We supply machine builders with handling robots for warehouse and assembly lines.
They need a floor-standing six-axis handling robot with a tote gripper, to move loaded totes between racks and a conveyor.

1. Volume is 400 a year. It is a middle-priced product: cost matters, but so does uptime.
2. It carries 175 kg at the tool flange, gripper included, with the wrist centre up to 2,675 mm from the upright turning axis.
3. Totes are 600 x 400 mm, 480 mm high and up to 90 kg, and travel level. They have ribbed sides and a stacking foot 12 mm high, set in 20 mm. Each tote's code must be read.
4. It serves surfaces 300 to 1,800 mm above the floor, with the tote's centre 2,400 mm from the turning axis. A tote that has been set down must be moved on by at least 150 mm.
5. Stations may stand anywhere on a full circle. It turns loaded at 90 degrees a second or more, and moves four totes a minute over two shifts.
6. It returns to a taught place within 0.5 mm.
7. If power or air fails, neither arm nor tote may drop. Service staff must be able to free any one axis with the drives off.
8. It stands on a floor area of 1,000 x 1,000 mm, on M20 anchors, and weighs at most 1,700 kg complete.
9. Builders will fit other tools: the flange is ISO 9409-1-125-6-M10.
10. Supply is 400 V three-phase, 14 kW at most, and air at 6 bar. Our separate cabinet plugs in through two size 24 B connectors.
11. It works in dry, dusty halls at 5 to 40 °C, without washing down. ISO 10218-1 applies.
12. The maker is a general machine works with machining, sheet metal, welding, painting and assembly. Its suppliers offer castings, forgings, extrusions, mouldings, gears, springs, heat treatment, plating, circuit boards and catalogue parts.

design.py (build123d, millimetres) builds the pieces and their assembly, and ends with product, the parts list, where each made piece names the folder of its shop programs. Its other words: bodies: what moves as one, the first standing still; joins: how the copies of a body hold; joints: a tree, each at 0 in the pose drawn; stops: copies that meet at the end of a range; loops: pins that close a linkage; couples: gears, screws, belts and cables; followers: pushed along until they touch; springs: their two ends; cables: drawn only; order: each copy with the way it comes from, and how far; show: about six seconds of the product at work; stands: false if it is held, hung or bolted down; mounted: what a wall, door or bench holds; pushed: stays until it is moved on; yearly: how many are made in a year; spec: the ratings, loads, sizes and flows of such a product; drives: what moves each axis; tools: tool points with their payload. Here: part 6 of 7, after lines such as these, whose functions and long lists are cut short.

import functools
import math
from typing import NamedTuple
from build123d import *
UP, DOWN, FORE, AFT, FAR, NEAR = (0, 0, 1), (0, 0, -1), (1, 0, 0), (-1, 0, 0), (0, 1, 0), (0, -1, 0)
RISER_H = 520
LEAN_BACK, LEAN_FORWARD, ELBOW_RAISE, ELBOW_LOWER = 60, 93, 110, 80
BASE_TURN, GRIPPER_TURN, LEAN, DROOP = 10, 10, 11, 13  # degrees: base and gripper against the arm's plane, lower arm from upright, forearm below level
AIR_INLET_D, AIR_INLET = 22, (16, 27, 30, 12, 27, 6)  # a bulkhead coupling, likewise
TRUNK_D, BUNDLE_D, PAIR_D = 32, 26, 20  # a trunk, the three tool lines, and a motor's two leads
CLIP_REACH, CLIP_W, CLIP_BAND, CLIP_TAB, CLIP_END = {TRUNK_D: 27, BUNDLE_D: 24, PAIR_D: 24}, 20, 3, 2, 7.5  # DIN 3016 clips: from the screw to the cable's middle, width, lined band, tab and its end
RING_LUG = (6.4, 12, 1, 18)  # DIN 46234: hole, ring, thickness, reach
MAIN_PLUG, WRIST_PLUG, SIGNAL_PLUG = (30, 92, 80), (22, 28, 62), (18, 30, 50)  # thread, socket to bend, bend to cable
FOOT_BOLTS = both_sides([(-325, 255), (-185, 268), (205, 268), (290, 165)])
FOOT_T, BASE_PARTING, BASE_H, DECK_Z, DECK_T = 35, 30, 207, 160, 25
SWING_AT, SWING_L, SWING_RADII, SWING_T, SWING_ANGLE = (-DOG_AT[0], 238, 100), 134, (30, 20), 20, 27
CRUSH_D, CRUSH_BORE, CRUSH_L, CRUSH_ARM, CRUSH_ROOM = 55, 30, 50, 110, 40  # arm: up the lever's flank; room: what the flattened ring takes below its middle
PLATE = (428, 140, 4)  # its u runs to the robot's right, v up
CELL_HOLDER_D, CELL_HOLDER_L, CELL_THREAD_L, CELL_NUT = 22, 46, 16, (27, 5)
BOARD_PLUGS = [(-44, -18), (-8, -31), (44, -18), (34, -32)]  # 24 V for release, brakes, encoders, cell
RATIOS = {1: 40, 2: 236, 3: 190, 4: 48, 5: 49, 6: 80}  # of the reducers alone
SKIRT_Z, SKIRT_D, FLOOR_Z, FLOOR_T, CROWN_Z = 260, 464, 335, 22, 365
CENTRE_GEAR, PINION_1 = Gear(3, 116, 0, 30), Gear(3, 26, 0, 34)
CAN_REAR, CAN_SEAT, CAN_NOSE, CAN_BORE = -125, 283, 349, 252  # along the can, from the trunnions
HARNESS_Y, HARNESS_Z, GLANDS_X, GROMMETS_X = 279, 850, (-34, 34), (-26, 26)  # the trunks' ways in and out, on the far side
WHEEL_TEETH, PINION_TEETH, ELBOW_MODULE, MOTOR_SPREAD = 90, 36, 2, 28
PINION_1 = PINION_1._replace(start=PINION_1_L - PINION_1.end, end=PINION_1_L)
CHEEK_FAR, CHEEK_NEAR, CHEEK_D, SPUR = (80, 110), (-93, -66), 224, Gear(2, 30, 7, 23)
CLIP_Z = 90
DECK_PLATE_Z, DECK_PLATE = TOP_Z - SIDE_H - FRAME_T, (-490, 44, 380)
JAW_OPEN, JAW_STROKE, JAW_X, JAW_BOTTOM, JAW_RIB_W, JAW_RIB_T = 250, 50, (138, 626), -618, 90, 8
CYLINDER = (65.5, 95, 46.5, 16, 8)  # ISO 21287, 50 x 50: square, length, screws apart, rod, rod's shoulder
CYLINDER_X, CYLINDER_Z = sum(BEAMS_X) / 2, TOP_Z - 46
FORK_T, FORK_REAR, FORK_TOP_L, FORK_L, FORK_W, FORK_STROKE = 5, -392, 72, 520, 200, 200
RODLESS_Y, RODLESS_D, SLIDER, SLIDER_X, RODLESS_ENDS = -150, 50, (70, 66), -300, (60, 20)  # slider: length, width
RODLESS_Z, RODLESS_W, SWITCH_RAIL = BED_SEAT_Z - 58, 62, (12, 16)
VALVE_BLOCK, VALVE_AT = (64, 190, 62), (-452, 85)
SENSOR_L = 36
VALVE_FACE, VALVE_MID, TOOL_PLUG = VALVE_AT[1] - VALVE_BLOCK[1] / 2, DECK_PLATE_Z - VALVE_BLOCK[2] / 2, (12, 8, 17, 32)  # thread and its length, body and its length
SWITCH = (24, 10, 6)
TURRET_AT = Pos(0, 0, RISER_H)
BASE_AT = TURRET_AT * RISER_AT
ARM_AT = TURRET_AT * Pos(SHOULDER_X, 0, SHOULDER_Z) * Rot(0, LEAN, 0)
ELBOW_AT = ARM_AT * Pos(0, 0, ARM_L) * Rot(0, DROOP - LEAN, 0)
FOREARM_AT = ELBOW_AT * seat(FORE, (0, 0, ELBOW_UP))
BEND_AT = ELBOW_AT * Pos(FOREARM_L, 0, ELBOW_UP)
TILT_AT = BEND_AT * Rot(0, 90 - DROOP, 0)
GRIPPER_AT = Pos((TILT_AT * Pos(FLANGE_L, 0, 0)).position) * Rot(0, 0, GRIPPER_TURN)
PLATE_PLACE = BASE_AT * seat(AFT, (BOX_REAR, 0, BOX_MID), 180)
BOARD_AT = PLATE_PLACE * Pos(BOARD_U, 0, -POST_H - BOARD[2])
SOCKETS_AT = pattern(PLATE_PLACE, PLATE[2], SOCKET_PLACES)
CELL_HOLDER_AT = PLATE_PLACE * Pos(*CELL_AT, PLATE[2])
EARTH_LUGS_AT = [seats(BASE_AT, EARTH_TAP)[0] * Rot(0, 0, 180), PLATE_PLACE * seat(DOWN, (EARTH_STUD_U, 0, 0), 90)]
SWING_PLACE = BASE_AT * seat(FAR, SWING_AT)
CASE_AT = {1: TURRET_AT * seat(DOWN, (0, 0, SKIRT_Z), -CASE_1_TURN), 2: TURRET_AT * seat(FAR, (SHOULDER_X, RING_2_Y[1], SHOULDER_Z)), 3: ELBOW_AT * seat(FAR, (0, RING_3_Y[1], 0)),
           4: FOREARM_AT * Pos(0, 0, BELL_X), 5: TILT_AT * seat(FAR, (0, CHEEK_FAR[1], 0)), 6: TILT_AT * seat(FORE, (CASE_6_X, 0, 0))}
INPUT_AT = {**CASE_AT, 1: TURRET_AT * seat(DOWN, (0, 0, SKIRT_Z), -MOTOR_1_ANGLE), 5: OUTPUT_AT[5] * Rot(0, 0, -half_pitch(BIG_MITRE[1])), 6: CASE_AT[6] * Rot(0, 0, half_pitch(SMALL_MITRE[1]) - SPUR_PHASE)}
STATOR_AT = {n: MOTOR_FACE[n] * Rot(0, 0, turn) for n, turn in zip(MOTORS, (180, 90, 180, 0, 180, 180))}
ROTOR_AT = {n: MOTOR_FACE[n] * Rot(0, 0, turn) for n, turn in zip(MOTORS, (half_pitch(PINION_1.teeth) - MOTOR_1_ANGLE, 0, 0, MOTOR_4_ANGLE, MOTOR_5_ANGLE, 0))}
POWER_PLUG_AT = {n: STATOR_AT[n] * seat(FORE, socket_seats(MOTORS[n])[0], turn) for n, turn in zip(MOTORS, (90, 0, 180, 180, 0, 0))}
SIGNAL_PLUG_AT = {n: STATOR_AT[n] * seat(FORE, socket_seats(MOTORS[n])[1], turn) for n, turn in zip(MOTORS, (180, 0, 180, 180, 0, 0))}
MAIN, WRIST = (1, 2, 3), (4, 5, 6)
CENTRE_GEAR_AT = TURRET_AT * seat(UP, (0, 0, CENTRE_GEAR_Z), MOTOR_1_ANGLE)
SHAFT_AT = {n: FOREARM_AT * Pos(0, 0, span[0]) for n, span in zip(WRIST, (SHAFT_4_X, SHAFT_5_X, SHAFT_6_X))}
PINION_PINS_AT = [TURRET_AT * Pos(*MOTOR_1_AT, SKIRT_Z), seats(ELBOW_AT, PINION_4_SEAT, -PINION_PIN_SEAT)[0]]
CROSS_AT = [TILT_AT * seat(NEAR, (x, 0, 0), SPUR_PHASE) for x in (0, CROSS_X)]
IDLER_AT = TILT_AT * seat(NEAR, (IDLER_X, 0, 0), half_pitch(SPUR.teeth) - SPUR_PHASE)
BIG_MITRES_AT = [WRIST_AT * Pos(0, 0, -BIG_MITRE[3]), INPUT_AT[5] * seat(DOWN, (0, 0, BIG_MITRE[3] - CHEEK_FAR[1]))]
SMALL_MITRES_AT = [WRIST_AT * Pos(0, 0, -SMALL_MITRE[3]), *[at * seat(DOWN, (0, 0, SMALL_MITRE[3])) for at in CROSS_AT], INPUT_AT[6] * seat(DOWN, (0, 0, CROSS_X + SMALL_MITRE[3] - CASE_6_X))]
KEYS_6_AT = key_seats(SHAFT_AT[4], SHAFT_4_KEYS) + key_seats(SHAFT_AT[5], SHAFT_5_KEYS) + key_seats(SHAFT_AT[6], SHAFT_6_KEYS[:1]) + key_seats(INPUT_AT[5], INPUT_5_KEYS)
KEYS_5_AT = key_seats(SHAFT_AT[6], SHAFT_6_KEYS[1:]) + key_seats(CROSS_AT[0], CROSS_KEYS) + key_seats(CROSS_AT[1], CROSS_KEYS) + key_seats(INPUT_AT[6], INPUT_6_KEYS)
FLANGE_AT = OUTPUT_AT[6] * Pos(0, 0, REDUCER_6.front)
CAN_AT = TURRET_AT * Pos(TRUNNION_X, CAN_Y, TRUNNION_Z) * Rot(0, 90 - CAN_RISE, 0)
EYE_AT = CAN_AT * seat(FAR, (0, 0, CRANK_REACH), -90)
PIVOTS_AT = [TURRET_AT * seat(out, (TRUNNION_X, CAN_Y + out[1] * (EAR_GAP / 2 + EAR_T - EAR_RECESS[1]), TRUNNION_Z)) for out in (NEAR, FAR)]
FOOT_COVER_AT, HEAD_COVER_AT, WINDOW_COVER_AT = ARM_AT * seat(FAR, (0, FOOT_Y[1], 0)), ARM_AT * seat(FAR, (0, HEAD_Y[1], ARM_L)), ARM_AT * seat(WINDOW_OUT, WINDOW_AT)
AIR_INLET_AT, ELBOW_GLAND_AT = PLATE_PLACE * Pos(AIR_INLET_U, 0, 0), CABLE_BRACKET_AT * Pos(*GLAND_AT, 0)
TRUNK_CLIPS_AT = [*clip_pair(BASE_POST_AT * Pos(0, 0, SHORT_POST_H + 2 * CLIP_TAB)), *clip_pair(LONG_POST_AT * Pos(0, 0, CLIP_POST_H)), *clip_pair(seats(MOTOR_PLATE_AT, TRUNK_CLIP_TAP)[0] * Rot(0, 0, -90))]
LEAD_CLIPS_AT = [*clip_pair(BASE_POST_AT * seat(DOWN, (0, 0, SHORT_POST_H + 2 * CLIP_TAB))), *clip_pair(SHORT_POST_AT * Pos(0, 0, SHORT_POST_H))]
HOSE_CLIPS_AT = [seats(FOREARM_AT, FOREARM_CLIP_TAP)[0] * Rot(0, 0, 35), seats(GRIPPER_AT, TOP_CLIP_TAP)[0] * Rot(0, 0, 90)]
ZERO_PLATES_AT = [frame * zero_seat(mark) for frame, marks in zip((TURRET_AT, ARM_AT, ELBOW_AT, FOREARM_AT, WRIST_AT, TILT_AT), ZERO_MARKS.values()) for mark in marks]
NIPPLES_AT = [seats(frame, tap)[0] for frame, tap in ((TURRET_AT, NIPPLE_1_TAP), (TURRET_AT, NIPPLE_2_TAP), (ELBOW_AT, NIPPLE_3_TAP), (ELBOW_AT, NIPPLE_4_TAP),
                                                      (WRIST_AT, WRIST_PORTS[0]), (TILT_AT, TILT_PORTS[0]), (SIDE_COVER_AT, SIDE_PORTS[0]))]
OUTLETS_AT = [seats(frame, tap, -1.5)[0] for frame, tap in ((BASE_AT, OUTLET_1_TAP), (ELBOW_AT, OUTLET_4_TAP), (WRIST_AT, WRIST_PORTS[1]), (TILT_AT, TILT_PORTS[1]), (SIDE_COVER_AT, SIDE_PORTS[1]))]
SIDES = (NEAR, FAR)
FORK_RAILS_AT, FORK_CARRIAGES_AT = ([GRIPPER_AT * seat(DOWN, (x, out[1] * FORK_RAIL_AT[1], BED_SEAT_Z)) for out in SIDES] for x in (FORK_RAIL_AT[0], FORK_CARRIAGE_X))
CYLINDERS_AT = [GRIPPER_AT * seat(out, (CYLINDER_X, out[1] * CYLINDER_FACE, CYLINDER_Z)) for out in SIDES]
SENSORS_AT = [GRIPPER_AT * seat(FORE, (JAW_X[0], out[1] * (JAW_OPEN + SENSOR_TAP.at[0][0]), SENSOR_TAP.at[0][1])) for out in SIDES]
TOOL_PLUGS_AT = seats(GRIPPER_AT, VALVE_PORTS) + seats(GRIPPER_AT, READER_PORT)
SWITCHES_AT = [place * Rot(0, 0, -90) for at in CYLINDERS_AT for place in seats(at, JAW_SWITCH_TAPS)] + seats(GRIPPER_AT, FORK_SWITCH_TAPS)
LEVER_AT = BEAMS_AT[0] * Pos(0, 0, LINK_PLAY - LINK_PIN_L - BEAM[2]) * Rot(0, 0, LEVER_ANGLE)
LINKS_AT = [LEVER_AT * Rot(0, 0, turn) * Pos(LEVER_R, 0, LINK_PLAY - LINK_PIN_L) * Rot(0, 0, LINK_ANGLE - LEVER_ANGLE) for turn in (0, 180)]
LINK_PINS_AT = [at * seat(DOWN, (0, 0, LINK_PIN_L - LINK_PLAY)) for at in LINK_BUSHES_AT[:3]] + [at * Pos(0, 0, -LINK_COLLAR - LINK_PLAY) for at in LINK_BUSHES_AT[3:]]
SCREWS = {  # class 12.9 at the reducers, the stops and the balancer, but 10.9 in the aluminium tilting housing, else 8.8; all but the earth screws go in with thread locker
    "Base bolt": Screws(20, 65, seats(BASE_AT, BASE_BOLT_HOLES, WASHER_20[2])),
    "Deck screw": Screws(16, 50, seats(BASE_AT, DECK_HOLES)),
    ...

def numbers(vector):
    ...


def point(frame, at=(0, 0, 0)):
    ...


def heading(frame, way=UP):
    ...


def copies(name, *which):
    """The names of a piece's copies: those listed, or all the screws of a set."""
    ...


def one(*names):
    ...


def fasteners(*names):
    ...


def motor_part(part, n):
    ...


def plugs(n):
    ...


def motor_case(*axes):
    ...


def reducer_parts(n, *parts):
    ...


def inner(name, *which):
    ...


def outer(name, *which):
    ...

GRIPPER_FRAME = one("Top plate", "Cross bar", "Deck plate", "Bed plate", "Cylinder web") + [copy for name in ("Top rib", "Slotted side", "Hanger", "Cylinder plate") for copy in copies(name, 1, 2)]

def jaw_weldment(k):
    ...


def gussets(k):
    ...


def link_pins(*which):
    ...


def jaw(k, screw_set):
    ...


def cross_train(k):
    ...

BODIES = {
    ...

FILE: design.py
    "lower arm": one("Lower arm", "Crank pin", "Eye spacer", "Crank set screw", "Foot cover", "Head cover", "Window cover") + copies("Arm gland", 1, 2) + copies("Grommet", 1, 2) + copies("Zero plate", 2, 3) + copies("Vent plug", 1, 2, 3, 4) + inner("Eye bearing")
    + reducer_parts(2, "output") + reducer_parts(3, "output") + copies("Buffer", 1, 2, 3, 4) + fasteners("Arm foot screw", "Arm head screw", "Buffer screw", "Foot cover screw", "Head cover screw", "Window screw"),
    "rotor 2": [motor_part("rotor", 2)] + reducer_parts(2, "input"),
    "balancer can": one("Balancer can", "Guide bush", "Can lid", "Outer spring", "Middle spring", "Inner spring") + copies("Can bush", 1, 2) + fasteners("Lid screw"),

    "balancer rod": one("Balancer rod", "Spring plate", "Rod nut", "Rod eye", "Eye circlip", "Eye set screw") + outer("Eye bearing"),
    "forearm": one("Elbow housing", "Motor plate", "Motor plate O-ring", "Forearm", "Cable bracket", "Elbow gland", "Elbow gland nut", "Hose clip") + copies("Grease nipple", 3, 4) + outer("Thin bearing") + outer("Bend wheel bearing") + motor_case(3, 4, 5, 6)
    + reducer_parts(3, "case", "O-ring") + reducer_parts(4, "case", "O-ring") + copies("Plate dowel", 1, 2) + copies("Trunk clip", 5, 6) + copies("Clip screw", 1, 2)
    + ["Grease plug-2", "Pinion pin-2"] + inner("Pinion bearing", 2) + copies("Zero plate", 4, 5)
    + fasteners("Elbow case screw", "Elbow motor screw", "Motor plate screw", "Wrist motor screw", "Forearm screw", "Cable bracket screw", "Roll case screw"),
    "rotor 3": [motor_part("rotor", 3)] + reducer_parts(3, "input"),
    "outer shaft": one("Outer shaft", "Roll wheel") + copies("Large key", 1, 2) + inner("Thin bearing") + outer("Hub bearing") + reducer_parts(4, "input"),
    "rotor 4": [motor_part("rotor", 4)] + one("Long pinion", "Pinion set screw") + outer("Pinion bearing", 2),
    "wrist": one("Wrist body", "End cap", "Wrist trunnion", "Bore circlip", "Bearing shim") + ["Grease nipple-5", "Grease plug-3"] + copies("Zero plate", 6, 7) + outer("Middle shaft bearing") + inner("Thin bearing", 2) + outer("Wrist bearing", 1, 2)
    + reducer_parts(4, "output") + reducer_parts(5, "output") + fasteners("Wrist body screw", "Bend output screw", "Trunnion screw"),
    "middle shaft": one("Middle shaft", "Bend wheel", "Large mitre gear", "Large shim", "Mitre set screw", "Mitre circlip") + copies("Large key", 3, 4) + copies("Needle bearing", 1, 2)
    + inner("Bend wheel bearing") + inner("Hub bearing") + inner("Middle shaft bearing") + outer("Centre shaft bearing"),
    "rotor 5": [motor_part("rotor", 5), "Short pinion-1", "Pinion set screw-2"],
    "bend input": reducer_parts(5, "input") + ["Large mitre gear-2", "Large shim-2", "Mitre set screw-2", "Large key-6"],
    "tilting housing": one("Tilting housing", "Side cover", "Side cover O-ring", "Reducer cover", "Idler pin", "Trunnion seal") + ["Bore circlip-2", "Bearing shim-2", "Shaft circlip-3"] + outer("Thin bearing", 2) + outer("Wrist bearing", 3, 4) + inner("Wrist bearing", 5)
    + copies("Grease nipple", 6, 7) + copies("Grease plug", 4, 5) + copies("Zero plate", 8, 9)
    + reducer_parts(5, "case", "O-ring") + reducer_parts(6, "case", "O-ring") + fasteners("Bend case screw", "Reducer cover screw", "Side cover screw", "Flange case screw"),
    "centre shaft": [motor_part("rotor", 6), "Large key-5", "Shaft circlip-4"] + one("Centre shaft", "Coupling", "Coupling set screw", "Small mitre gear", "Small key") + copies("Small shim", 1, 5) + inner("Centre shaft bearing"),
    "first cross shaft": cross_train(1),
    "idler": one("Idler gear") + outer("Wrist bearing", 5),
    "second cross shaft": cross_train(2),
    "flange input": reducer_parts(6, "input") + ["Small mitre gear-4", "Small key-6", "Shaft circlip-7"] + copies("Small shim", 4, 8),
    "gripper": GRIPPER_FRAME + one("Tool flange", "Gripper adapter", "Tool dowel", "Rodless cylinder", "Valve block", "Code reader", "Air coupling") + ["Hose clip-2", "Clip screw-3"] + reducer_parts(6, "output")
    + [copy for name in ("Jaw beam", "Jaw cylinder", "Fork rail", "Tool plug") for copy in copies(name, 1, 2)] + copies("Jaw rail", 1, 2, 3, 4) + copies("End stop", 1, 2, 3, 4) + link_pins(1) + copies("Cylinder switch", *range(1, 7))
    + fasteners("Flange screw", "Tool screw", "Beam screw", "Jaw rail screw", "Fork rail screw", "End stop screw", "Cylinder screw", "Rodless cylinder screw", "Valve screw", "Reader screw", "Switch screw"),
    "near jaw": jaw(1, "Near jaw screw"),
    "far jaw": jaw(2, "Far jaw screw"),
    "jaw lever": one("Jaw lever", "Link bush") + link_pins(2, 3),
    "near link": ["Jaw link-1"] + copies("Link bush", 2, 4),
    "far link": ["Jaw link-2"] + copies("Link bush", 3, 5),
    "fork": one("Fork", "Rodless cylinder slider") + copies("Fork cheek", 1, 2) + copies("Fork carriage", 1, 2) + fasteners("Fork screw", "Slider screw"),
}


def joined(how, host, *others):
    return [[copy, host, how] for group in others for copy in ([group] if isinstance(group, str) else group)]


# Seals, wrapped bushes, dowels and the crank pin's bearing are pressed in by their catalogue's oversize, but drawn at their nominal size
# Only one ring of a thin bearing is pressed, so that it keeps its clearance; the other slides into its seat by hand.
# Faces that close a grease room and have no O-ring (reducer outputs, cable tube, forearm flange) take a film of flange sealant, not drawn
JOINS = [
    *[join for host in one("Riser foot", "Riser top") for join in joined("weld", host, copies("Riser side", 1, 2), copies("Riser end", 1, 2))],
    *[join for host in copies("Riser side", 1, 2) for join in joined("weld", host, copies("Riser end", 1, 2))],
    *joined("weld", "Top plate-1", copies("Top rib", 1, 2), copies("Slotted side", 1, 2), copies("Cylinder plate", 1, 2)),
    *joined("weld", "Cylinder web-1", "Top plate-1", copies("Cylinder plate", 1, 2)),
    *joined("weld", "Cross bar-1", copies("Slotted side", 1, 2)),
    *joined("weld", "Deck plate-1", copies("Slotted side", 1, 2), copies("Hanger", 1, 2)),
    *joined("weld", "Bed plate-1", copies("Hanger", 1, 2)),
    *[join for k in (1, 2) for join in joined("weld", f"Jaw plate-{k}", jaw_weldment(k)[1:])],
    *[join for k in (1, 2) for host in (f"Jaw bar-{k}", f"Jaw ledge-{k}") for join in joined("weld", host, jaw_weldment(k)[5:])],
    *[join for k in (1, 2) for host in (f"Jaw plate-{k}", f"Jaw bar-{k}") for join in joined("weld", host, gussets(k))],
    *joined("weld", "Fork-1", copies("Fork cheek", 1, 2)),
    *[join for k in (1, 2) for join in joined("glue", f"Jaw plate-{k}", copies("Jaw pad", 2 * k - 1, 2 * k))],
    *[[f"Zero plate-{k}", host, "glue"] for k, host in enumerate(one("Turret", "Lower arm", "Lower arm", "Elbow housing", "Forearm", "Wrist body", "Wrist body", "Tilting housing", "Tilting housing"), 1)],
    *joined("press", "Riser top-1", copies("Base dowel", 1, 2)),
    *joined("press", "Turret pinion-1", outer("Pinion bearing")),
    *joined("press", "Long pinion-1", outer("Pinion bearing", 2)),
    *joined("press", "Turret-1", "Tube seal-1", "Pinion pin-1"),
    *joined("press", "Centre gear-1", inner("Centre gear bearing")),
    *joined("press", "Balancer can-1", "Guide bush-1", copies("Can bush", 1, 2)),
    *joined("press", "Crank pin-1", "Lower arm-1", inner("Eye bearing")),
    *joined("press", "Roll wheel-1", inner("Thin bearing"), outer("Hub bearing")),
    *joined("press", "Bend wheel-1", inner("Bend wheel bearing")),
    *joined("press", "Wrist body-1", "End cap-1", outer("Middle shaft bearing")),
    *joined("press", "Middle shaft-1", "Large mitre gear-1", inner("Middle shaft bearing"), copies("Needle bearing", 1, 2)),
    *joined("press", "Centre shaft-1", "Small mitre gear-1", inner("Centre shaft bearing")),
    *[join for k in (1, 2) for join in joined("press", f"Cross shaft-{k}", inner("Wrist bearing", 2 * k - 1, 2 * k))],
    *joined("press", "Tilting housing-1", "Idler pin-1", "Trunnion seal-1", outer("Thin bearing", 2)),
    *joined("press", "Idler gear-1", outer("Wrist bearing", 5)),
    *joined("press", "Gripper adapter-1", "Tool dowel-1"),
    *[[f"Link bush-{k}", host, "press"] for k, host in enumerate(["Jaw lever-1", *copies("Jaw link", 1, 2, 1, 2)], 1)],
    *joined("press", "Turret-1", copies("Bracket dowel", 1, 2)),
    *joined("press", "Elbow housing-1", "Pinion pin-2", copies("Plate dowel", 1, 2)),
    *joined("snap", "Foot cover-1", copies("Grommet", 1, 2)),
    *joined("snap", "Rod eye-1", "Eye circlip-1"),
    *joined("snap", "Large mitre gear-1", "Mitre circlip-1"),
    *[[f"Shaft circlip-{k}", host, "snap"] for k, host in enumerate(["Centre shaft-1", *copies("Cross shaft", 1, 2), *reducer_parts(6, "input")], 4)],
    *[[clip, host, "snap"] for clip, host in zip(copies("Bore circlip", 1, 2) + copies("Shaft circlip", 1, 2, 3), one("Wrist trunnion", "Tilting housing") + copies("Cross shaft", 1, 2) + one("Idler pin"))],
]


def joint(name, carrier, moves, frame, way=UP, kind="hinge", **more):
    return {"name": name, "type": kind, "on": carrier, "moves": moves, "at": point(frame), "axis": heading(frame, way), **more}


def spinner(body, carrier, frame, way=UP):
    return joint(body, carrier, body, frame, way)


# The ranges are counted from the pose as drawn, and the controller keeps the axes within them. Just beyond their ends lie the swing stop of axis 1 and the buffers of axes 2 and 3.
# Axes 4 and 6 have the ranges of the bare wrist. With this gripper's outside lines, the cell's safe axis limits are set to 90 and 180 degrees each way.
JOINTS = [
    joint("axis 1", "base", "turret", TURRET_AT * Pos(0, 0, SKIRT_Z), range=[BASE_TURN - 180, BASE_TURN + 180]),
    joint("axis 2", "turret", "lower arm", CASE_AT[2], range=[-LEAN_BACK - LEAN, LEAN_FORWARD - LEAN]),
    joint("axis 3", "lower arm", "forearm", CASE_AT[3], range=[-ELBOW_RAISE - DROOP + LEAN, ELBOW_LOWER - DROOP + LEAN]),
    joint("axis 4", "forearm", "wrist", CASE_AT[4], range=[-360, 360]),
    joint("axis 5", "wrist", "tilting housing", BEND_AT, FAR, range=[-120 - 90 + DROOP, 120 - 90 + DROOP]),
    joint("axis 6", "tilting housing", "gripper", FLANGE_AT, range=[-360, 360]),
    joint("swing stop", "base", "swing stop", SWING_PLACE, range=[0, 2 * SWING_ANGLE], holds_by="load"),
    joint("can pivot", "turret", "balancer can", CAN_AT, FAR),
    joint("rod travel", "balancer can", "balancer rod", CAN_AT * Pos(0, 0, CAN_NOSE), kind="slide", range=[-5, 180]),
    spinner("centre gear", "turret", CENTRE_GEAR_AT),
    spinner("rotor 1", "turret", ROTOR_AT[1], DOWN),
    spinner("rotor 2", "turret", ROTOR_AT[2]),
    spinner("rotor 3", "forearm", ROTOR_AT[3]),
    spinner("outer shaft", "forearm", SHAFT_AT[4]),
    spinner("rotor 4", "forearm", ROTOR_AT[4]),
    spinner("bend input", "tilting housing", INPUT_AT[5]),
    spinner("middle shaft", "wrist", BIG_MITRES_AT[0]),
    spinner("rotor 5", "forearm", ROTOR_AT[5]),
    spinner("flange input", "tilting housing", INPUT_AT[6]),
    spinner("second cross shaft", "tilting housing", CROSS_AT[1] * Pos(0, 0, CLIP_Z)),
    spinner("idler", "tilting housing", IDLER_AT * Pos(0, 0, CLIP_Z + SPUR.end)),
    spinner("first cross shaft", "tilting housing", CROSS_AT[0] * Pos(0, 0, CLIP_Z)),
    spinner("centre shaft", "wrist", SMALL_MITRES_AT[0]),
    joint("near jaw", "gripper", "near jaw", CYLINDERS_AT[0], DOWN, "slide", range=[0, JAW_STROKE]),
    joint("far jaw", "gripper", "far jaw", CYLINDERS_AT[1], DOWN, "slide", range=[0, JAW_STROKE]),
    spinner("jaw lever", "gripper", LEVER_AT),
    spinner("near link", "jaw lever", LINKS_AT[0]),
    spinner("far link", "jaw lever", LINKS_AT[1]),
    joint("fork", "gripper", "fork", FORK_CARRIAGES_AT[0], FORE, "slide", range=[0, FORK_STROKE]),
]


def reduced(follows, n, sense):
    """A reducer's input, counted against its case."""
    return {"follows": follows, "drive": f"axis {n}", "ratio": sense * RATIOS[n], "between": reducer_parts(n, "input", "output"), "unit": True}


def geared(follows, drive, ratio, *between):
    return {"follows": follows, "drive": drive, "ratio": ratio, "between": list(between)}


COUPLES = [
    reduced("centre gear", 1, 1),
    geared("rotor 1", "centre gear", -CENTRE_GEAR.teeth / PINION_1.teeth, "Turret pinion-1", "Centre gear-1"),
    reduced("rotor 2", 2, 1),
    reduced("rotor 3", 3, -1),
    reduced("outer shaft", 4, -1),
    geared("rotor 4", "outer shaft", -WHEEL_TEETH / PINION_TEETH, "Long pinion-1", "Roll wheel-1"),
    reduced("bend input", 5, -1),
    geared("middle shaft", "bend input", (RATIOS[5] - 1) / RATIOS[5], "Large mitre gear-1", "Large mitre gear-2"),  # 1:1, less the turn of the reducer's case
    geared("rotor 5", "middle shaft", -WHEEL_TEETH / PINION_TEETH, "Short pinion-1", "Bend wheel-1"),
    reduced("flange input", 6, 1),
    geared("second cross shaft", "flange input", -1, "Small mitre gear-3", "Small mitre gear-4"),
    geared("idler", "second cross shaft", -1, "Idler gear-1", "Wrist spur gear-2"),
    geared("first cross shaft", "idler", -1, "Wrist spur gear-1", "Idler gear-1"),
    geared("centre shaft", "first cross shaft", 1, "Small mitre gear-1", "Small mitre gear-2"),
]


def servo_drive(n, rated, peak, speed, **more):
    return {"joint": f"axis {n}", "by": [motor_part("stator", n), motor_part("rotor", n)], "rated": rated, "peak": peak, "speed": speed, "brake": True, **more}


# Rated torque is at most the motor's times ratio times 0.85, and at most the reducer's. The main motors give it up to half the speed listed, the wrist motors up to two thirds;
# above that their power is the limit, and the speed listed is the top speed, at 3000 rpm.
# Totes are carried level, flange down. Then axis 2 holds 9.7 kN m with the arm stretched level, of which the balancer takes 5.1; its own share is at most 5.3 kN m at any lean, and its brake holds 11.8.
# Axis 3 holds 3.9 kN m and axes 4 and 5 hold 0.5. Only with the full load tipped on its side do axes 3 to 5 pass their rated torque, by a fifth, which is half their peak.
DRIVES = [
    servo_drive(1, 4000, 10000, 100), servo_drive(2, 7000, 17500, 76), servo_drive(3, 4000, 10000, 94),
    servo_drive(4, 950, 2400, 150), servo_drive(5, 950, 2400, 150, **{"with": "axis 4"}),
    servo_drive(6, 600, 1200, 225, **{"with": "axis 4"}),  # and with axis 5
    *[{"joint": name, "by": [f"Jaw cylinder-{k}", f"Jaw cylinder rod-{k}"], "rated": 530, "peak": 1050, "speed": 200} for k, name in ((1, "near jaw"), (2, "far jaw"))],
    {"joint": "fork", "by": one("Rodless cylinder", "Rodless cylinder slider"), "rated": 375, "peak": 750, "speed": 400},
]


def put(names, frame=TURRET_AT, way=UP, travel=60):
    """A step of the assembly: these copies come from that way."""
    return {"put": [names] if isinstance(names, str) else names, "from": heading(frame, way), "travel": travel}


def first(names):
    return {"put": [names] if isinstance(names, str) else names}


def drive_in(name, part=slice(None)):
    """A set of screws goes in along its own axis."""
    return put(copies(name)[part], SCREWS[name].places[part][0], UP, SCREWS[name].length + 5)


def one_by_one(name):
    """Screws that are brought in from the side, one at a time."""
    return [drive_in(name, slice(k, k + 1)) for k in range(len(SCREWS[name].places))]


def group(name, steps, frame, way, travel):
    return [{"group": name, "steps": steps}, put(f"@{name}", frame, way, travel)]


def bearing(name, k=1):
    return inner(name, k) + outer(name, k)


def key_in(name, k):
    return put(f"{name}-{k}", (KEYS_6_AT if name == "Large key" else KEYS_5_AT)[k - 1], UP, 10)


def reducer_steps(n):
    return [first(reducer_parts(n, "case", "output", "input")), put(reducer_parts(n, "O-ring"), CASE_AT[n], DOWN, 30)]


def motor_steps(n, pinion=None, grub=None, bearing_k=0):
    """A motor takes its O-ring, and its pinion with set screw and bearing, on the bench, and then goes on to its flange."""
    steps = [first([motor_part(part, n) for part in ("stator", "rotor", "brake", "encoder")]), put(motor_part("O-ring", n), STATOR_AT[n], UP, 80)]
    steps += [put(plug, place, UP, 20) for plug, place in zip(plugs(n), (POWER_PLUG_AT[n], SIGNAL_PLUG_AT[n]))]
    if bearing_k:
        steps += group(f"pinion {n}", [first(pinion), put(bearing("Pinion bearing", bearing_k), ROTOR_AT[n], UP, 20)], ROTOR_AT[n], UP, 80)
    elif pinion:
        steps.append(put(pinion, ROTOR_AT[n], UP, 80))
    if grub:
        steps.append(put(grub, ROTOR_AT[n], AFT, 20))
    return group(f"motor {n}", steps, STATOR_AT[n], DOWN, 220)


def fit(name, places, *which, travel=20):
    """Small fittings, each along its own axis."""
    return [put(f"{name}-{k}", places[k - 1], UP, travel) for k in which]


def cross_shaft_steps(k):
    at = CROSS_AT[k - 1]
    return [first(f"Cross shaft-{k}"), put(bearing("Wrist bearing", 2 * k - 1), at, DOWN, 40), put(bearing("Wrist bearing", 2 * k), at, UP, 40), put(f"Small shim-{k + 1}", at, DOWN, 30),
            key_in("Small key", 2 * k), key_in("Small key", 2 * k + 1)]


def pin_steps(k):
    return [*fit("Link washer", LINK_PINS_AT, k), drive_in("Link screw", slice(k - 1, k))]


def cylinder_steps(k, parts):
    """A cylinder takes its two switches on the bench."""
    return group(f"cylinder {k}", [first(parts), *fit("Cylinder switch", SWITCHES_AT, 2 * k - 1, 2 * k), drive_in("Switch screw", slice(2 * k - 2, 2 * k))], GRIPPER_AT, DOWN, 100)


def jaw_steps(k, name):
    plate, bar, ledge, *catches = jaw_weldment(k)[:5]
    out, inward = SIDES[k - 1], SIDES[k % 2]
    steps = [first(plate), put(ledge, GRIPPER_AT, DOWN), put(bar, GRIPPER_AT, out), put(jaw_weldment(k)[5:], GRIPPER_AT, out, 100), put(catches, GRIPPER_AT, inward, 30), put(gussets(k)),
             put(copies("Jaw pad", 2 * k - 1, 2 * k), GRIPPER_AT, inward, 20), put(f"Tote stop-{k}", GRIPPER_AT, AFT), drive_in("Tote stop screw", slice(4 * k - 4, 4 * k)), put(f"Tote sensor-{k}", GRIPPER_AT, AFT, 20)]
    steps += [put(f"Link pin-{k + 3}", travel=20), *group(f"link {k}", [first(f"Jaw link-{k}"), put(copies("Link bush", k + 1, k + 3), travel=20)], GRIPPER_AT, UP, 20), *pin_steps(k + 3), put(f"Link pin-{k + 1}", travel=20)]
    return [*group(name, steps, GRIPPER_AT, DOWN, 100), drive_in(f"{name.capitalize()} screw"), drive_in("Rod screw", slice(k - 1, k)), *pin_steps(k + 1)]


# The balancer is closed in a press, and keeps its preload by the eye lying on the can's nose. It is hung with the arm upright, where a jack under the eye draws the rod out the last millimetre.
ORDER = [
    first("Riser foot-1"), put(copies("Riser side", 1, 2)), put(copies("Riser end", 1, 2), travel=500), put("Riser top-1"), put(copies("Base dowel", 1, 2), travel=30),
    *group("turret and base", [
        first("Turret-1"), put("Tube seal-1", way=DOWN, travel=100), put("Pinion pin-1", way=DOWN, travel=40),
        *group("turret reducer", [*reducer_steps(1), put("Centre gear-1"), drive_in("Centre gear screw"), put(bearing("Centre gear bearing"), travel=20)], TURRET_AT, DOWN, 100),
        drive_in("Turret screw"), put("Cable tube-1", way=DOWN, travel=240), put("Base-1", way=DOWN), drive_in("Deck screw"),
        *[put(copy, way=DOWN, travel=80) for copy in ["Short clip post-1", *copies("Lead clip", 2, 1), *copies("Trunk clip", 1, 2)]], drive_in("Base clip screw"),
    ], TURRET_AT, UP, 100),
    *[put(f"Base washer-{k + 1}", travel=20) for k in range(len(FOOT_BOLTS))], *one_by_one("Base bolt"), put("Stop cap-1", travel=20), drive_in("Stop cap screw"),
    put(copies("Crush ring", 1, 2), SWING_PLACE), *fit("Crush ring screw", SCREWS["Crush ring screw"].places, 1, 2, travel=CRUSH_D + 25),
    put("Swing stop-1", SWING_PLACE, travel=30), put("Stop bush-1", SWING_PLACE, travel=30), drive_in("Swing stop screw"),
    *fit("Grease nipple", NIPPLES_AT, 1, 2), *fit("Grease plug", OUTLETS_AT, 1), put(copies("Drain plug", 1, 2), way=NEAR, travel=30),
    *group("shoulder reducer", reducer_steps(2), TURRET_AT, FAR, 80), drive_in("Shoulder case screw"),
    *motor_steps(2), drive_in("Shoulder motor screw"),
    put("Clip post-1", travel=20), *fit("Trunk clip", TRUNK_CLIPS_AT, 3, 4), drive_in("Clip post screw"),
    put("Short clip post-2", travel=20), *fit("Lead clip", LEAD_CLIPS_AT, 3, 4), drive_in("Short post screw"),
    *group("lower arm", [first("Lower arm-1"), put(copies("Buffer", 1, 2, 3, 4), way=NEAR), *one_by_one("Buffer screw")], TURRET_AT, FAR, 80),
    put(copies("Arm gland", 1, 2), way=FAR, travel=20), drive_in("Arm foot screw"), put(copies("Vent plug", 1, 2, 3, 4), way=FAR, travel=200),
    *group("foot cover", [first("Foot cover-1"), put(copies("Grommet", 1, 2), way=FAR, travel=10)], TURRET_AT, FAR, 20), drive_in("Foot cover screw"),
    put("Window cover-1", WINDOW_COVER_AT, travel=20), drive_in("Window screw"),
    put(copies("Bracket dowel", 1, 2), travel=30), put("Balancer bracket-1"), drive_in("Bracket screw"),
    *group("balancer", [
        first("Balancer can-1"), put("Guide bush-1", CAN_AT), put("Can bush-1", CAN_AT, NEAR, 30), put("Can bush-2", CAN_AT, FAR, 30),
        *group("rod", [first("Rod eye-1"), put(bearing("Eye bearing"), EYE_AT, travel=40), put("Eye circlip-1", EYE_AT, travel=15), put("Eye spacer-1", EYE_AT, DOWN, 30), put("Balancer rod-1", CAN_AT, DOWN),
                       put("Eye set screw-1", EYE_AT, FAR, 20)], CAN_AT, UP, 480),
        put(one("Outer spring", "Middle spring", "Inner spring"), CAN_AT, DOWN, 420), put("Spring plate-1", CAN_AT, DOWN, 80), put("Rod nut-1", CAN_AT, DOWN), put("Can lid-1", CAN_AT, DOWN, 20), drive_in("Lid screw"),
    ], TURRET_AT, UP, 320),
    put("Pivot pin-1", PIVOTS_AT[0]), drive_in("Pivot screw", slice(4)), put("Pivot pin-2", PIVOTS_AT[1]), drive_in("Pivot screw", slice(4, 8)), put("Crank pin-1", way=FAR, travel=100),
    put("Crank set screw-1", ARM_AT, AFT, 38),
    *motor_steps(1, "Turret pinion-1", "Turret pinion set screw-1", 1), drive_in("Turret motor screw"),
    *group("elbow", [first("Elbow housing-1"), *fit("Grease nipple", NIPPLES_AT, 3, 4), *fit("Grease plug", OUTLETS_AT, 2), *fit("Pinion pin", PINION_PINS_AT, 2, travel=120),
                     *group("elbow reducer", reducer_steps(3), TURRET_AT, FAR, 80), drive_in("Elbow case screw")], TURRET_AT, NEAR, 80),
    drive_in("Arm head screw"), put("Head cover-1", way=FAR, travel=20), drive_in("Head cover screw"),
    put(bearing("Thin bearing"), FOREARM_AT, travel=40), *group("roll wheel", [first("Roll wheel-1"), put(bearing("Hub bearing"), FOREARM_AT, DOWN, 20)], FOREARM_AT, DOWN, 200),
    put("Forearm-1", FOREARM_AT, travel=80), *one_by_one("Forearm screw"),
    *group("cable bracket", [first("Cable bracket-1"), put("Elbow gland-1", FOREARM_AT, travel=30), put("Elbow gland nut-1", FOREARM_AT, DOWN, 20)], FOREARM_AT, UP, 30), drive_in("Cable bracket screw"),
    # the gearbox is still open at the rear, so each wheel is turned by hand until its keyway meets the key
    *group("outer shaft", [first("Outer shaft-1"), key_in("Large key", 1), key_in("Large key", 2)], FOREARM_AT, UP, 640),
    *group("roll reducer", reducer_steps(4), FOREARM_AT, UP, 70), drive_in("Roll case screw"),
    put("Wrist body-1", FOREARM_AT, travel=110), *one_by_one("Wrist body screw"), *fit("Grease nipple", NIPPLES_AT, 5), *fit("Grease plug", OUTLETS_AT, 3),
    *group("middle shaft", [first("Middle shaft-1"), put("Needle bearing-1", FOREARM_AT, DOWN, 120), put("Needle bearing-2", FOREARM_AT, UP, 120), put(bearing("Middle shaft bearing"), FOREARM_AT), put("Large shim-1", FOREARM_AT),
                             key_in("Large key", 3), key_in("Large key", 4), put("Large mitre gear-1", FOREARM_AT), put("Mitre set screw-1", BIG_MITRES_AT[0], AFT, 20)], FOREARM_AT, UP, 1060),
    *group("bend wheel", [first("Bend wheel-1"), put(bearing("Bend wheel bearing"), FOREARM_AT, DOWN, 20)], FOREARM_AT, DOWN, 170),
    put(copies("Plate dowel", 1, 2), FOREARM_AT, DOWN, 20),
    *group("motor plate", [first("Motor plate-1"), put("Motor plate O-ring-1", FOREARM_AT, travel=10)], FOREARM_AT, DOWN, 30), drive_in("Motor plate screw"),
    *group("centre shaft", [first("Centre shaft-1"), key_in("Large key", 5), put("Coupling-1", FOREARM_AT, DOWN, 40), put("Coupling set screw-1", FOREARM_AT, AFT, 20)], FOREARM_AT, DOWN, 1130),
    put(bearing("Centre shaft bearing"), FOREARM_AT, travel=130), put("Mitre circlip-1", FOREARM_AT, travel=120), put("Small shim-1", FOREARM_AT, travel=120),
    {"put": ["Small key-1"], "path": [heading(FOREARM_AT, (5, 0, 0)), heading(FOREARM_AT, (0, 0, 120))]},
    put("Small mitre gear-1", FOREARM_AT, travel=120), put("Small shim-5", FOREARM_AT, travel=90), put("Shaft circlip-4", FOREARM_AT, travel=90), put("End cap-1", FOREARM_AT, travel=20),
    *motor_steps(6), drive_in("Wrist motor screw", slice(8, 12)),
    *motor_steps(4, "Long pinion-1", "Pinion set screw-1", 2), drive_in("Wrist motor screw", slice(4)),
    *motor_steps(5, "Short pinion-1", "Pinion set screw-2"), drive_in("Wrist motor screw", slice(4, 8)),
    *motor_steps(3), drive_in("Elbow motor screw"), *fit("Trunk clip", TRUNK_CLIPS_AT, 5, 6), *fit("Hose clip", HOSE_CLIPS_AT, 1), *one_by_one("Clip screw")[:2],
    *group("tilting housing", [
        first("Tilting housing-1"), put("Trunnion seal-1", way=NEAR, travel=30), put(bearing("Thin bearing", 2), way=NEAR, travel=20), *fit("Grease nipple", NIPPLES_AT, 6), *fit("Grease plug", OUTLETS_AT, 4),
        *group("second cross shaft", cross_shaft_steps(2), TURRET_AT, NEAR, 90), put("Bearing shim-2", way=NEAR, travel=30), put("Bore circlip-2", way=NEAR, travel=30),
        *[{"put": [copy], "path": [heading(TILT_AT, (0, along, 0)), heading(TILT_AT, (90, 0, 0))]} for copy, along in (("Small mitre gear-3", 27), ("Small shim-7", 12), ("Shaft circlip-6", 12))],
        *group("flange reducer", [*reducer_steps(6), put("Small shim-4", CASE_AT[6], DOWN, 30), key_in("Small key", 6), put("Small mitre gear-4", CASE_AT[6], DOWN, 30), put("Small shim-8", CASE_AT[6], DOWN, 10),
                                   put("Shaft circlip-7", CASE_AT[6], DOWN, 10)], CASE_AT[6], UP, 60), drive_in("Flange case screw"),
        put("Tool flange-1", FLANGE_AT, travel=20), drive_in("Flange screw"),
    ], TILT_AT, FORE, 200),
    *group("bend reducer", [*reducer_steps(5), put("Large shim-2", CASE_AT[5], DOWN, 40), key_in("Large key", 6), put("Large mitre gear-2", CASE_AT[5], DOWN, 40), put("Mitre set screw-2", BIG_MITRES_AT[1], AFT, 20)], TURRET_AT, FAR, 100),
    drive_in("Bend case screw"), drive_in("Bend output screw"), put("Reducer cover-1", way=FAR, travel=20), drive_in("Reducer cover screw"),
    *group("trunnion", [first("Wrist trunnion-1"), *group("first cross shaft", cross_shaft_steps(1), TURRET_AT, NEAR, 90), put("Bearing shim-1", way=NEAR, travel=30), put("Bore circlip-1", way=NEAR, travel=30),
                        put("Small mitre gear-2", way=FAR, travel=30), put("Small shim-6", way=FAR, travel=10), put("Shaft circlip-5", way=FAR, travel=10)], TURRET_AT, NEAR, 100),
    drive_in("Trunnion screw"), put("Idler pin-1", way=NEAR, travel=20), put(copies("Wrist spur gear", 1, 2), way=NEAR, travel=30), put(copies("Shaft circlip", 1, 2), way=NEAR, travel=10),
    *group("idler", [first("Idler gear-1"), put(bearing("Wrist bearing", 5), way=FAR, travel=20)], TURRET_AT, NEAR, 25), put("Shaft circlip-3", way=NEAR, travel=10),
    *group("side cover", [first("Side cover-1"), put("Side cover O-ring-1", way=FAR, travel=10), *fit("Grease nipple", NIPPLES_AT, 7), *fit("Grease plug", OUTLETS_AT, 5)], TURRET_AT, NEAR, 30), drive_in("Side cover screw"),
    *fit("Zero plate", ZERO_PLATES_AT, *range(1, len(ZERO_PLATES_AT) + 1), travel=5),
    put("Earth lug-1", PLATE_PLACE, travel=180), drive_in("Earth screw"),
    *group("connector plate", [
        first("Connector plate-1"), put(one("Power socket", "Signal socket"), PLATE_PLACE, travel=20), drive_in("Socket screw"), put("Air inlet-1", PLATE_PLACE, travel=20), put("Air inlet nut-1", PLATE_PLACE, DOWN, 20),
        put("Cell holder-1", PLATE_PLACE), put("Cell holder nut-1", PLATE_PLACE, DOWN), drive_in("Earth stud"), put("Earth lug-2", PLATE_PLACE, DOWN, 20), put("Earth nut-1", PLATE_PLACE, DOWN, 20),
        put(copies("Board post", 1, 2, 3, 4), PLATE_PLACE, DOWN, 10), drive_in("Post screw"), put("Brake release board-1", PLATE_PLACE, DOWN, 20), drive_in("Board screw"),
    ], PLATE_PLACE, UP, 50), drive_in("Plate screw"), put("Backup cell-1", PLATE_PLACE), put("Cell holder cap-1", PLATE_PLACE, travel=20),
    *group("gripper", [
        first("Top plate-1"), put(copies("Top rib", 1, 2)), put(copies("Slotted side", 1, 2) + copies("Cylinder plate", 1, 2), way=DOWN), put("Cylinder web-1", way=DOWN, travel=100), put("Cross bar-1", GRIPPER_AT, AFT),
        put("Deck plate-1", way=DOWN), put(copies("Hanger", 1, 2), way=DOWN), put("Bed plate-1", way=DOWN),
        *[step for k in (1, 2) for step in cylinder_steps(k, [f"Jaw cylinder-{k}", f"Jaw cylinder rod-{k}"])],
        drive_in("Cylinder screw", slice(4)), drive_in("Cylinder screw", slice(4, 8)),
        put(copies("Jaw beam", 1, 2), way=DOWN), drive_in("Beam screw"), put(copies("Jaw rail", 1, 2, 3, 4), way=DOWN), drive_in("Jaw rail screw"),
        put(copies("Jaw carriage", 1, 2), GRIPPER_AT, NEAR, 160), put(copies("Jaw carriage", 3, 4), GRIPPER_AT, FAR, 160),
        put(copies("End stop", 1, 2), GRIPPER_AT, NEAR, 20), drive_in("End stop screw", slice(4)), put(copies("End stop", 3, 4), GRIPPER_AT, FAR, 20), drive_in("End stop screw", slice(4, 8)),
        *group("jaw lever", [first("Jaw lever-1"), put("Link bush-1", travel=20), put("Link pin-1", travel=20)], GRIPPER_AT, DOWN, 20), *pin_steps(1),
        *jaw_steps(1, "near jaw"), *jaw_steps(2, "far jaw"),
        put(copies("Fork rail", 1, 2), way=DOWN), drive_in("Fork rail screw"), put(copies("Fork carriage", 1, 2), GRIPPER_AT, AFT, 120),
        *cylinder_steps(3, one("Rodless cylinder", "Rodless cylinder slider")), drive_in("Rodless cylinder screw"),
        *group("fork", [first("Fork-1"), put("Fork cheek-1", GRIPPER_AT, NEAR, 80), put("Fork cheek-2", GRIPPER_AT, FAR, 20)], TURRET_AT, DOWN, 100), drive_in("Fork screw"), drive_in("Slider screw"),
        put("Valve block-1", GRIPPER_AT, AFT, 100), drive_in("Valve screw"), put("Code reader-1", way=DOWN), drive_in("Reader screw"),
        put(["Air coupling-1", *copies("Tool plug", 1, 2)], GRIPPER_AT, NEAR, 15), *fit("Hose clip", HOSE_CLIPS_AT, 2), drive_in("Clip screw", slice(2, 3)),
        *group("adapter", [first("Gripper adapter-1"), put("Tool dowel-1")], TURRET_AT, UP, 30),
    ], TURRET_AT, DOWN, 60), drive_in("Tool screw"),
]


# ================================================================ cables
# Supply: the cabinet stands apart (3 x 400 V, 14 kW, 25 A breaker) and holds six drivers, the 24 V supply and the two-channel stop circuit.
# Stop buttons, gate switch and enabling switch open its contactors, which cut the drivers' torque, the brake rail and the valves' coils; all six brakes then fall in.
# Motor rail, 400 V from the drivers, through the power socket: motors 1 to 3 take 13 A (38 A peak) on 4 x 4 mm2, motors 4 to 6 take 5 A (15 A peak) on 4 x 1.5 mm2, each in a screened lead.
#   Each winding's thermal protector reports through the encoder lead, and its driver trips on it.
# Earth: the power socket's two earth terminals lead to a screw in the base and a stud on the plate; each motor has its own earth core, which also earths the casting that it is bolted to.
# Brake rail, 24 V 5 A, through the power socket: one pair in each orange power lead, 0.9 A for a main and 0.7 A for a wrist brake. The cabinet switches and monitors each brake's live side;
#   the returns stay on 0 V, so a core that chafes through to earth frees no brake. On the board a 28 V suppressor lies across each coil, and ends its current in about 0.05 s.
# Release rail, 24 V through the board's fuse: it is dead unless the cabinet's key switch and enabling switch are both closed. Then a held button frees its brake, to move an axis by hand: that of axis 1 throughout, the others for 0.1 s in each second;
#   the buttons lie sunk behind the plate and are pressed with a pin.
# Encoder rail, 5 V 0.2 A each from its driver, through the signal socket and the dark leads; a 3.6 V cell keeps the turn counts, through the board's fuse and diode.
#   Its holder sits in the connector plate and opens outward, so it is changed with the power on and the harness left alone.
# Tool rail, 24 V 2 A with field bus, through the signal socket, and air at 6 bar through the inlet coupling: they feed the valve block and the code reader.
#   The block's eight inputs take the two tote sensors and the six cylinder switches, each by its own lead. The robot lifts only when both jaws report a grip, and the fork runs out only when both report open.
#   One closed-centre valve works each cylinder, by a hose to either end; those of the jaws switch together. At a stop the dump valve vents the supply, so nothing strokes, and the check valves keep the jaws shut, as they do if a supply hose bursts.
# Motors 1 and 2 have leads of their own. The rest run in two conduits of 28 bore, the trunks: the power leads of motors 3 to 6 (12 and 3 x 10) fill 57% of one;
#   their encoder leads (4 x 7), air (10), tool supply (8) and data (6) fill 50% of the other. Along the forearm the three tool lines run in protective hoses, and each ends in a plug or coupling.
#   The trunks are made up beforehand with their contacts crimped on, and go through slit grommets and split glands; the plugs' shells are closed round them afterwards.
ORANGE, DARK, HOSE, SLEEVE = "#e8935a plastic", "#2a2c33 plastic", "black rubber", "#a9afb8 plastic"
POWER, SIGNAL, TUBE_TWIST = 0, 1, 50  # the sockets and their trunks; how far the lines stand turned at the top of the cable tube


def cable(d, finish, *legs):
    """Each leg is a body, a frame and points in it; a fourth entry of a point gives the cable's direction there."""
    stops = [(body, Vector(point(frame, p[:3])), Vector(heading(frame, p[3])) if p[3:] else None) for body, frame, points in legs for p in points]
    runs = [(b[1] - a[1]).normalized() for a, b in zip(stops, stops[1:])]
    ways = [a + b for a, b in zip(runs[:1] + runs, runs + runs[-1:])]
    return {"d": d, "finish": finish, "through": [[body, numbers(at), numbers((given or way).normalized())] for (body, at, given), way in zip(stops, ways)]}


def into_plug(body, n, power):
    _, rise, reach = (MAIN_PLUG if n in MAIN else WRIST_PLUG) if power else SIGNAL_PLUG
    return body, (POWER_PLUG_AT if power else SIGNAL_PLUG_AT)[n], [(reach, 0, rise, AFT)]


def from_socket(socket, u):
    return "base", SOCKETS_AT[socket], [(u, 0, -PLATE[2] - 8, DOWN)]


def in_clip(body, place, d, way, across=0, up=0):
    """Through a clip of that bore, off its middle by so much."""
    return body, place, [(across - CLIP_REACH[d], side * way[1] * CLIP_W / 2, d / 2 + CLIP_BAND + up, way) for side in (-1, 1)]

def up_the_tube(x, y, level):
    """From the clips in the base, up through axis 1 in the lane (x, y)."""
    bend = DECK_Z - DECK_T + 6 - level
    return [("base", BASE_AT, [(x - bend, y, level, FORE), (x, y, level + bend, UP), (x, y, DECK_Z + 20, UP)]), ("turret", TURRET_AT * Rot(0, 0, TUBE_TWIST), [(x, y, CROWN_Z, UP)])]


def trunk(k, u, in_base, over_crown, on_turret, at_elbow):
    """It twists in the cable tube for axis 1 and in the foot's grommet for axis 2, and bows between the arm's gland and the clip on the elbow for axis 3."""
    foot, head, (way, back) = GROMMETS_X[k], GLANDS_X[k], ((FAR, NEAR), (NEAR, FAR))[k]
    return cable(TRUNK_D, HOSE, from_socket(k, u), ("base", BASE_AT, in_base), in_clip("base", TRUNK_CLIPS_AT[k], TRUNK_D, back), *up_the_tube(8, 16.2 * way[1], 38),
                 ("turret", TURRET_AT, over_crown), in_clip("turret", TRUNK_CLIPS_AT[2 + k], TRUNK_D, way), ("turret", TURRET_AT, on_turret),
                 ("lower arm", ARM_AT, [(foot, 316, 0, NEAR), (foot, 272, 0, NEAR), (foot, 172, 100, UP), (foot, 176, 300), (head, 176, 560), (head, 172, HARNESS_Z - 97, UP),
                                        (head, HARNESS_Y - 10, HARNESS_Z, FAR), (head, HARNESS_Y + 48, HARNESS_Z, FAR), (head + 58, 427, HARNESS_Z + 85, (2, 0, 3))]),
                 ("forearm", ELBOW_AT, at_elbow), in_clip("forearm", TRUNK_CLIPS_AT[4 + k], TRUNK_D, back), ("forearm", ELBOW_AT, [(*TRUNK_ENDS[k], NEAR)]))


def motor_lead(n, socket, u, lane, over_crown, *to_motor):
    """A lead of motor 1 or 2; it is clipped in the base and again on the turret."""
    power, way = socket == POWER, (NEAR, FAR)[n - 1]
    d = 12 if power else 7
    off = (PAIR_D - d) / 2 * (1 if power else -1)
    return cable(d, ORANGE if power else DARK, from_socket(socket, u), in_clip("base", LEAD_CLIPS_AT[2 - n], PAIR_D, way, off), *up_the_tube(lane[0], lane[1] * way[1], 72),
                 ("turret", TURRET_AT, over_crown), in_clip("turret", LEAD_CLIPS_AT[1 + n], PAIR_D, way, up=-off), ("turret", TURRET_AT, to_motor), into_plug("turret", n, power))


def earth_lead(k, u, *points):
    return cable(4, "#8fbf3a plastic", from_socket(POWER, u), ("base", BASE_AT, points), ("base", EARTH_LUGS_AT[k], [(RING_LUG[3], 0, 3, AFT)]))


def tool_line(k, d, shift, sag, in_bundle, *end):
    """From the signal trunk it hangs under the forearm, arches over the wrist and runs back along the gripper; clips hold it on either side of the wrist."""
    return cable(d, HOSE, ("forearm", ELBOW_AT, [(*TRUNK_ENDS[SIGNAL], NEAR), (182, 22 + shift / 2, 350 + sag / 3), (244, 66 + shift, 330), (300, 116 + shift, 255)]),
                 in_clip("forearm", HOSE_CLIPS_AT[0], BUNDLE_D, FAR, *in_bundle), ("forearm", ELBOW_AT, [(580, 100 + shift, 60 - sag), (730, 100 + shift, 28 - sag), (860, 112 + shift, 38 - sag / 2)]),
                 ("wrist", ELBOW_AT, [(980, 135 + shift, 100), (1085, 140 + shift, 200), (1165, 112 + shift, 285)]),
                 ("tilting housing", ELBOW_AT, [(1255, 40 + shift, 312), (1350, -20 + shift, 255), (1412, -35 + shift, 140)]),
                 ("gripper", GRIPPER_AT, [(190, -75 + shift, 70), (135, -112 + shift, 0), (40, -122 + shift, -16)]), in_clip("gripper", HOSE_CLIPS_AT[1], BUNDLE_D, FAR, *in_bundle[::-1]),
                 ("gripper", GRIPPER_AT, [(-250, -100 + shift, -19), (-425, -85 + shift, -16, AFT), (-472, -100 + shift, -70, DOWN), (-452, -118 + shift, -250), *end]),
                 ("gripper", TOOL_PLUGS_AT[k], [(0, 0, TOOL_PLUG[3], DOWN)]))


def air_line(k, *end):
    """From a port of the valve block, forward under the deck."""
    y, z = VALVE_AT[1] + 50 + 10 * (k % 4), DECK_PLATE_Z - 14 - 24 * (k // 4)
    return cable(6, HOSE, ("gripper", GRIPPER_AT, [(VALVE_AT[0] + VALVE_BLOCK[0] / 2, y, z, FORE), (-340, y, z, FORE), *end]))


def to_jaw_cylinder(lane, x, y, z):
    """Forward under the deck, up and across behind the tote, and on between the rear beam and the links."""
    return [(x - 34, lane, DECK_PLATE_Z - 14, FORE), (x, lane, DECK_PLATE_Z + 20, UP), (x, lane - 20, -200, UP), (x + 30, (lane - 20 + y) / 2, z - 20), (150, y, z, FORE), (300, y, z, FORE)]


def jaw_air_line(k, y):
    return air_line(k, *to_jaw_cylinder(VALVE_AT[1] + 50 + 10 * k, 64, 0.8 * y, -104), (CYLINDER_X - CYLINDER[0] / 2, y, CYLINDER_Z, FORE))


def switch_lead(k, y, z, *way):
    """From an input of the valve block to a cylinder's switch."""
    return cable(3, HOSE, ("gripper", GRIPPER_AT, [(VALVE_AT[0] + VALVE_BLOCK[0] / 2, y, z, FORE), *way]), ("gripper", SWITCHES_AT[k], [(-SWITCH[0] / 2, 0, SWITCH[2] / 2, FORE)]))


def jaw_switch_lead(k, y):
    lane = VALVE_AT[1] + 30 + 4 * k
    return switch_lead(k, lane, DECK_PLATE_Z - 14, *to_jaw_cylinder(lane, 74, y, -100))


def sensor_line(k, name, start):
    """It is tied along the rear beam, and hangs from there in a loop that follows the jaw."""
    def mirrored(*points):
        return [(x, SIDES[k][1] * y, *rest) for x, y, *rest in points]

    return cable(4, HOSE, ("gripper", GRIPPER_AT, [*start, *mirrored((-440, 176, -110), (-400, 178, -62), (-200, 174, -66), (10, 174, -64), (150, 180, -56), (203, 230, -52), (203, 305, -54), (190, 340, -85))]),
                 (name, GRIPPER_AT, mirrored((128, 326, -120), (114, 260, -150), (116, 222, -200), (120, 238, -300), (116, 262, -430), (82, 215, -520), (72, 192, -556, DOWN))), (name, SENSORS_AT[k], [(0, 0, -SENSOR_L, UP)]))


def board_lead(u, v, socket, at):
    return cable(5, DARK, from_socket(socket, at), ("base", BOARD_AT, [(u - 22, v, -42, FORE), (u, v, -10, UP)]))


TRUNK_ENDS, AIR_JOINS = [(80.5, 50, 349), (134.5, 70, 351)], (-325, -16, 78)
CABLES = [
    # motor 1 and motor 2: power with brake, and encoder
    motor_lead(1, POWER, 26, (-22, 6.5), [(4, -62, 432), (40, -130, 422)], (78, -256, 398), (35, -300, 380), (-59, -318, 394), (-143, -305, 412), (-215, -258, 447), (-256, -212, 495)),
    motor_lead(1, SIGNAL, 8, (-20, 19), [(14, -64, 444), (42, -130, 434)], (70, -252, 410), (25, -294, 394), (-59, -312, 406), (-122, -318, 432), (-150, -316, 480), (-172, -308, 569), (-168, -292, 645)),
    motor_lead(2, POWER, 6, (-22, 6.5), [(14, -44, 450), (78, -108, 428)], (158, -216, 418), (200, -211, 436)),
    motor_lead(2, SIGNAL, -4, (-20, 19), [(6, -36, 466), (78, -108, 440)], (146, -220, 434), (188, -240, 470), (226, -254, 535)),
    # the two trunks
    trunk(POWER, -22, [(-294, 34, 88, (10, -1, -11))], [(61, 86, 462, (1, 1, 0))], [(240, 285, 418), (285, 378, 456), (294, 412, 554, UP)], [(136, 440, 0), (165, 405, 170), (128, 300, 305)]),
    trunk(SIGNAL, 30, [(*AIR_JOINS, FORE), (-262, -22, 60, (10, -1, -6))], [(94, 56, 462, (5, 4, 0))], [(290, 250, 415), (352, 360, 455), (372, 412, 554, UP)], [(204, 440, 0), (225, 405, 175), (182, 300, 310)]),
    # the grey sleeves at the elbow and the leads that leave them
    cable(28, SLEEVE, ("forearm", ELBOW_AT, [(-118, -66, -154), (-64, -102, -163), (0, -124, -142), (98, -130, -66), (146, -134, 21), (156, -142, 110), (178, -134, 208)]), ("forearm", ELBOW_GLAND_AT, [(0, 0, -10, UP), (0, 0, 44, UP)])),
    cable(26, SLEEVE, ("forearm", ELBOW_AT, [(160, -140, 150), (112, -156, 164), (58, -164, 206), (28, -150, 280), (20, -98, 344), (42, -24, 360), TRUNK_ENDS[POWER]])),
    cable(16, SLEEVE, ("forearm", ELBOW_AT, [(*TRUNK_ENDS[SIGNAL], NEAR), (104, 4, 358), (42, -24, 360)])),
    cable(12, ORANGE, ("forearm", ELBOW_AT, [(-112, -70, -156), (-155, -56, -148), (-190, -50, -122)]), into_plug("forearm", 3, True)),
    cable(7, DARK, ("forearm", ELBOW_AT, [(-70, -98, -160), (-94, -100, -112)]), into_plug("forearm", 3, False)),
    cable(10, ORANGE, ("forearm", ELBOW_AT, [(*TRUNK_ENDS[POWER], NEAR), (46, 20, 354), (14, 56, 358), (10, 130, 340), (34, 178, 285), (48, 174, 215), (16, 165, 177, AFT)]), into_plug("forearm", 4, True)),
    cable(7, DARK, ("forearm", ELBOW_AT, [(104, 4, 358), (40, 2, 372), (0, 60, 366), (-30, 140, 340), (-70, 185, 260), (-90, 170, 190)]), into_plug("forearm", 4, False)),
    cable(10, ORANGE, ("forearm", ELBOW_AT, [(67, -130, -92), (22, -152, -38), (-14, -165, 45)]), into_plug("forearm", 5, True)),
    cable(7, DARK, ("forearm", ELBOW_AT, [(58, -164, 206), (0, -140, 176), (-85, -140, 172)]), into_plug("forearm", 5, False)),
    cable(10, ORANGE, ("forearm", ELBOW_AT, [(14, -128, -132), (-28, -148, -82), (-42, -148, -22), (-28, -126, 52)]), into_plug("forearm", 6, True)),
    cable(7, DARK, ("forearm", ELBOW_AT, [(-50, -108, -158), (-75, -135, -70), (-100, -135, 10), (-116, -105, 66)]), into_plug("forearm", 6, False)),
    # the pale lead from the gland round the forearm's root
    cable(5, "#b9d4c4 plastic", ("forearm", ELBOW_GLAND_AT, [(0, 0, 44, UP)]), ("forearm", ELBOW_AT, [(345, -116, 225), (350, -108, 160), (346, -80, 92), (318, -36, 48), (268, 0, 42)])),
    # air, supply with field bus, and the reader's data line to the gripper
    tool_line(0, 13, 0, 0, (0, 6.5), (-450, -86, -393, DOWN)),
    tool_line(1, 13, -15, 12, (0, -6.5), (-468, -86, -413, DOWN)),
    tool_line(2, 8, 13, 34, (-8.9, 0), (-452, -101, -412, DOWN), (-462, -66, -505)),
    *[jaw_air_line(k, y) for k, y in enumerate((-184, -105, 105, 184))],
    *[jaw_switch_lead(k, y) for k, y in enumerate((-132, -96, 132, 96))],
    switch_lead(4, 0, -468, (-392, -60, -480, NEAR), (-380, -175, -488), (-352, -196, -508)),
    switch_lead(5, 6, -468, (-386, -60, -480, NEAR), (-366, -175, -488), (-300, -196, -500, FORE), (-170, -192, -506, FORE)),
    air_line(4, (-280, 125, -455), (-262, 0, -470), (-290, -160, -472), (-345, -215, -500), (-365, -212, -540), (-365, RODLESS_Y - 31, RODLESS_Z, FAR)),
    air_line(5, (-200, 130, -455), (-110, 0, -470), (-65, -160, -472), (-55, -215, -500), (-55, -212, -540), (-55, RODLESS_Y - 31, RODLESS_Z, FAR)),
    sensor_line(0, "near jaw", [(-432, VALVE_FACE, VALVE_MID + 15, NEAR), (-440, -52, -408, UP), (-446, -150, -300)]),
    sensor_line(1, "far jaw", [(-440, VALVE_FACE + VALVE_BLOCK[1], VALVE_MID + 15, FAR), (-440, 204, -408, UP), (-446, 180, -300)]),
    # the earth leads; the board's release rail, brake lines and cell; and the air's way to the inlet and on into the signal trunk
    earth_lead(0, -44, (-335, 50, 150), (-278, 14, 148)), earth_lead(1, -52, (-378, 80, 104), (-386, 98, 66)),
    board_lead(*BOARD_PLUGS[0], POWER, 50), board_lead(*BOARD_PLUGS[1], POWER, 42), board_lead(*BOARD_PLUGS[2], SIGNAL, 51),
    cable(3, DARK, ("base", CELL_HOLDER_AT, [(0, 0, -CELL_HOLDER_L, DOWN)]), ("base", BASE_AT, [(-352, 110, 152), (-360, 40, 163, NEAR), (-356, -70, 162, NEAR), (-346, -140, 120)]),
          ("base", BOARD_AT, [(*BOARD_PLUGS[3], -34, UP), (*BOARD_PLUGS[3], -10, UP)])),
    cable(16, HOSE, ("base", BASE_AT, [(-820, 165, 8 - RISER_H, FORE), (-720, 165, -400), (-662, 165, -160), (-590, 165, -30), (-520, 165, 76)]), ("base", AIR_INLET_AT, [(0, 0, PLATE[2] + AIR_INLET[2], DOWN)])),
    cable(10, HOSE, ("base", AIR_INLET_AT, [(0, 0, PLATE[2] - AIR_INLET[0], DOWN)]), ("base", BASE_AT, [(-364, 125, 90, NEAR), (-364, 24, 78, NEAR), (*AIR_JOINS, FORE)])),
]
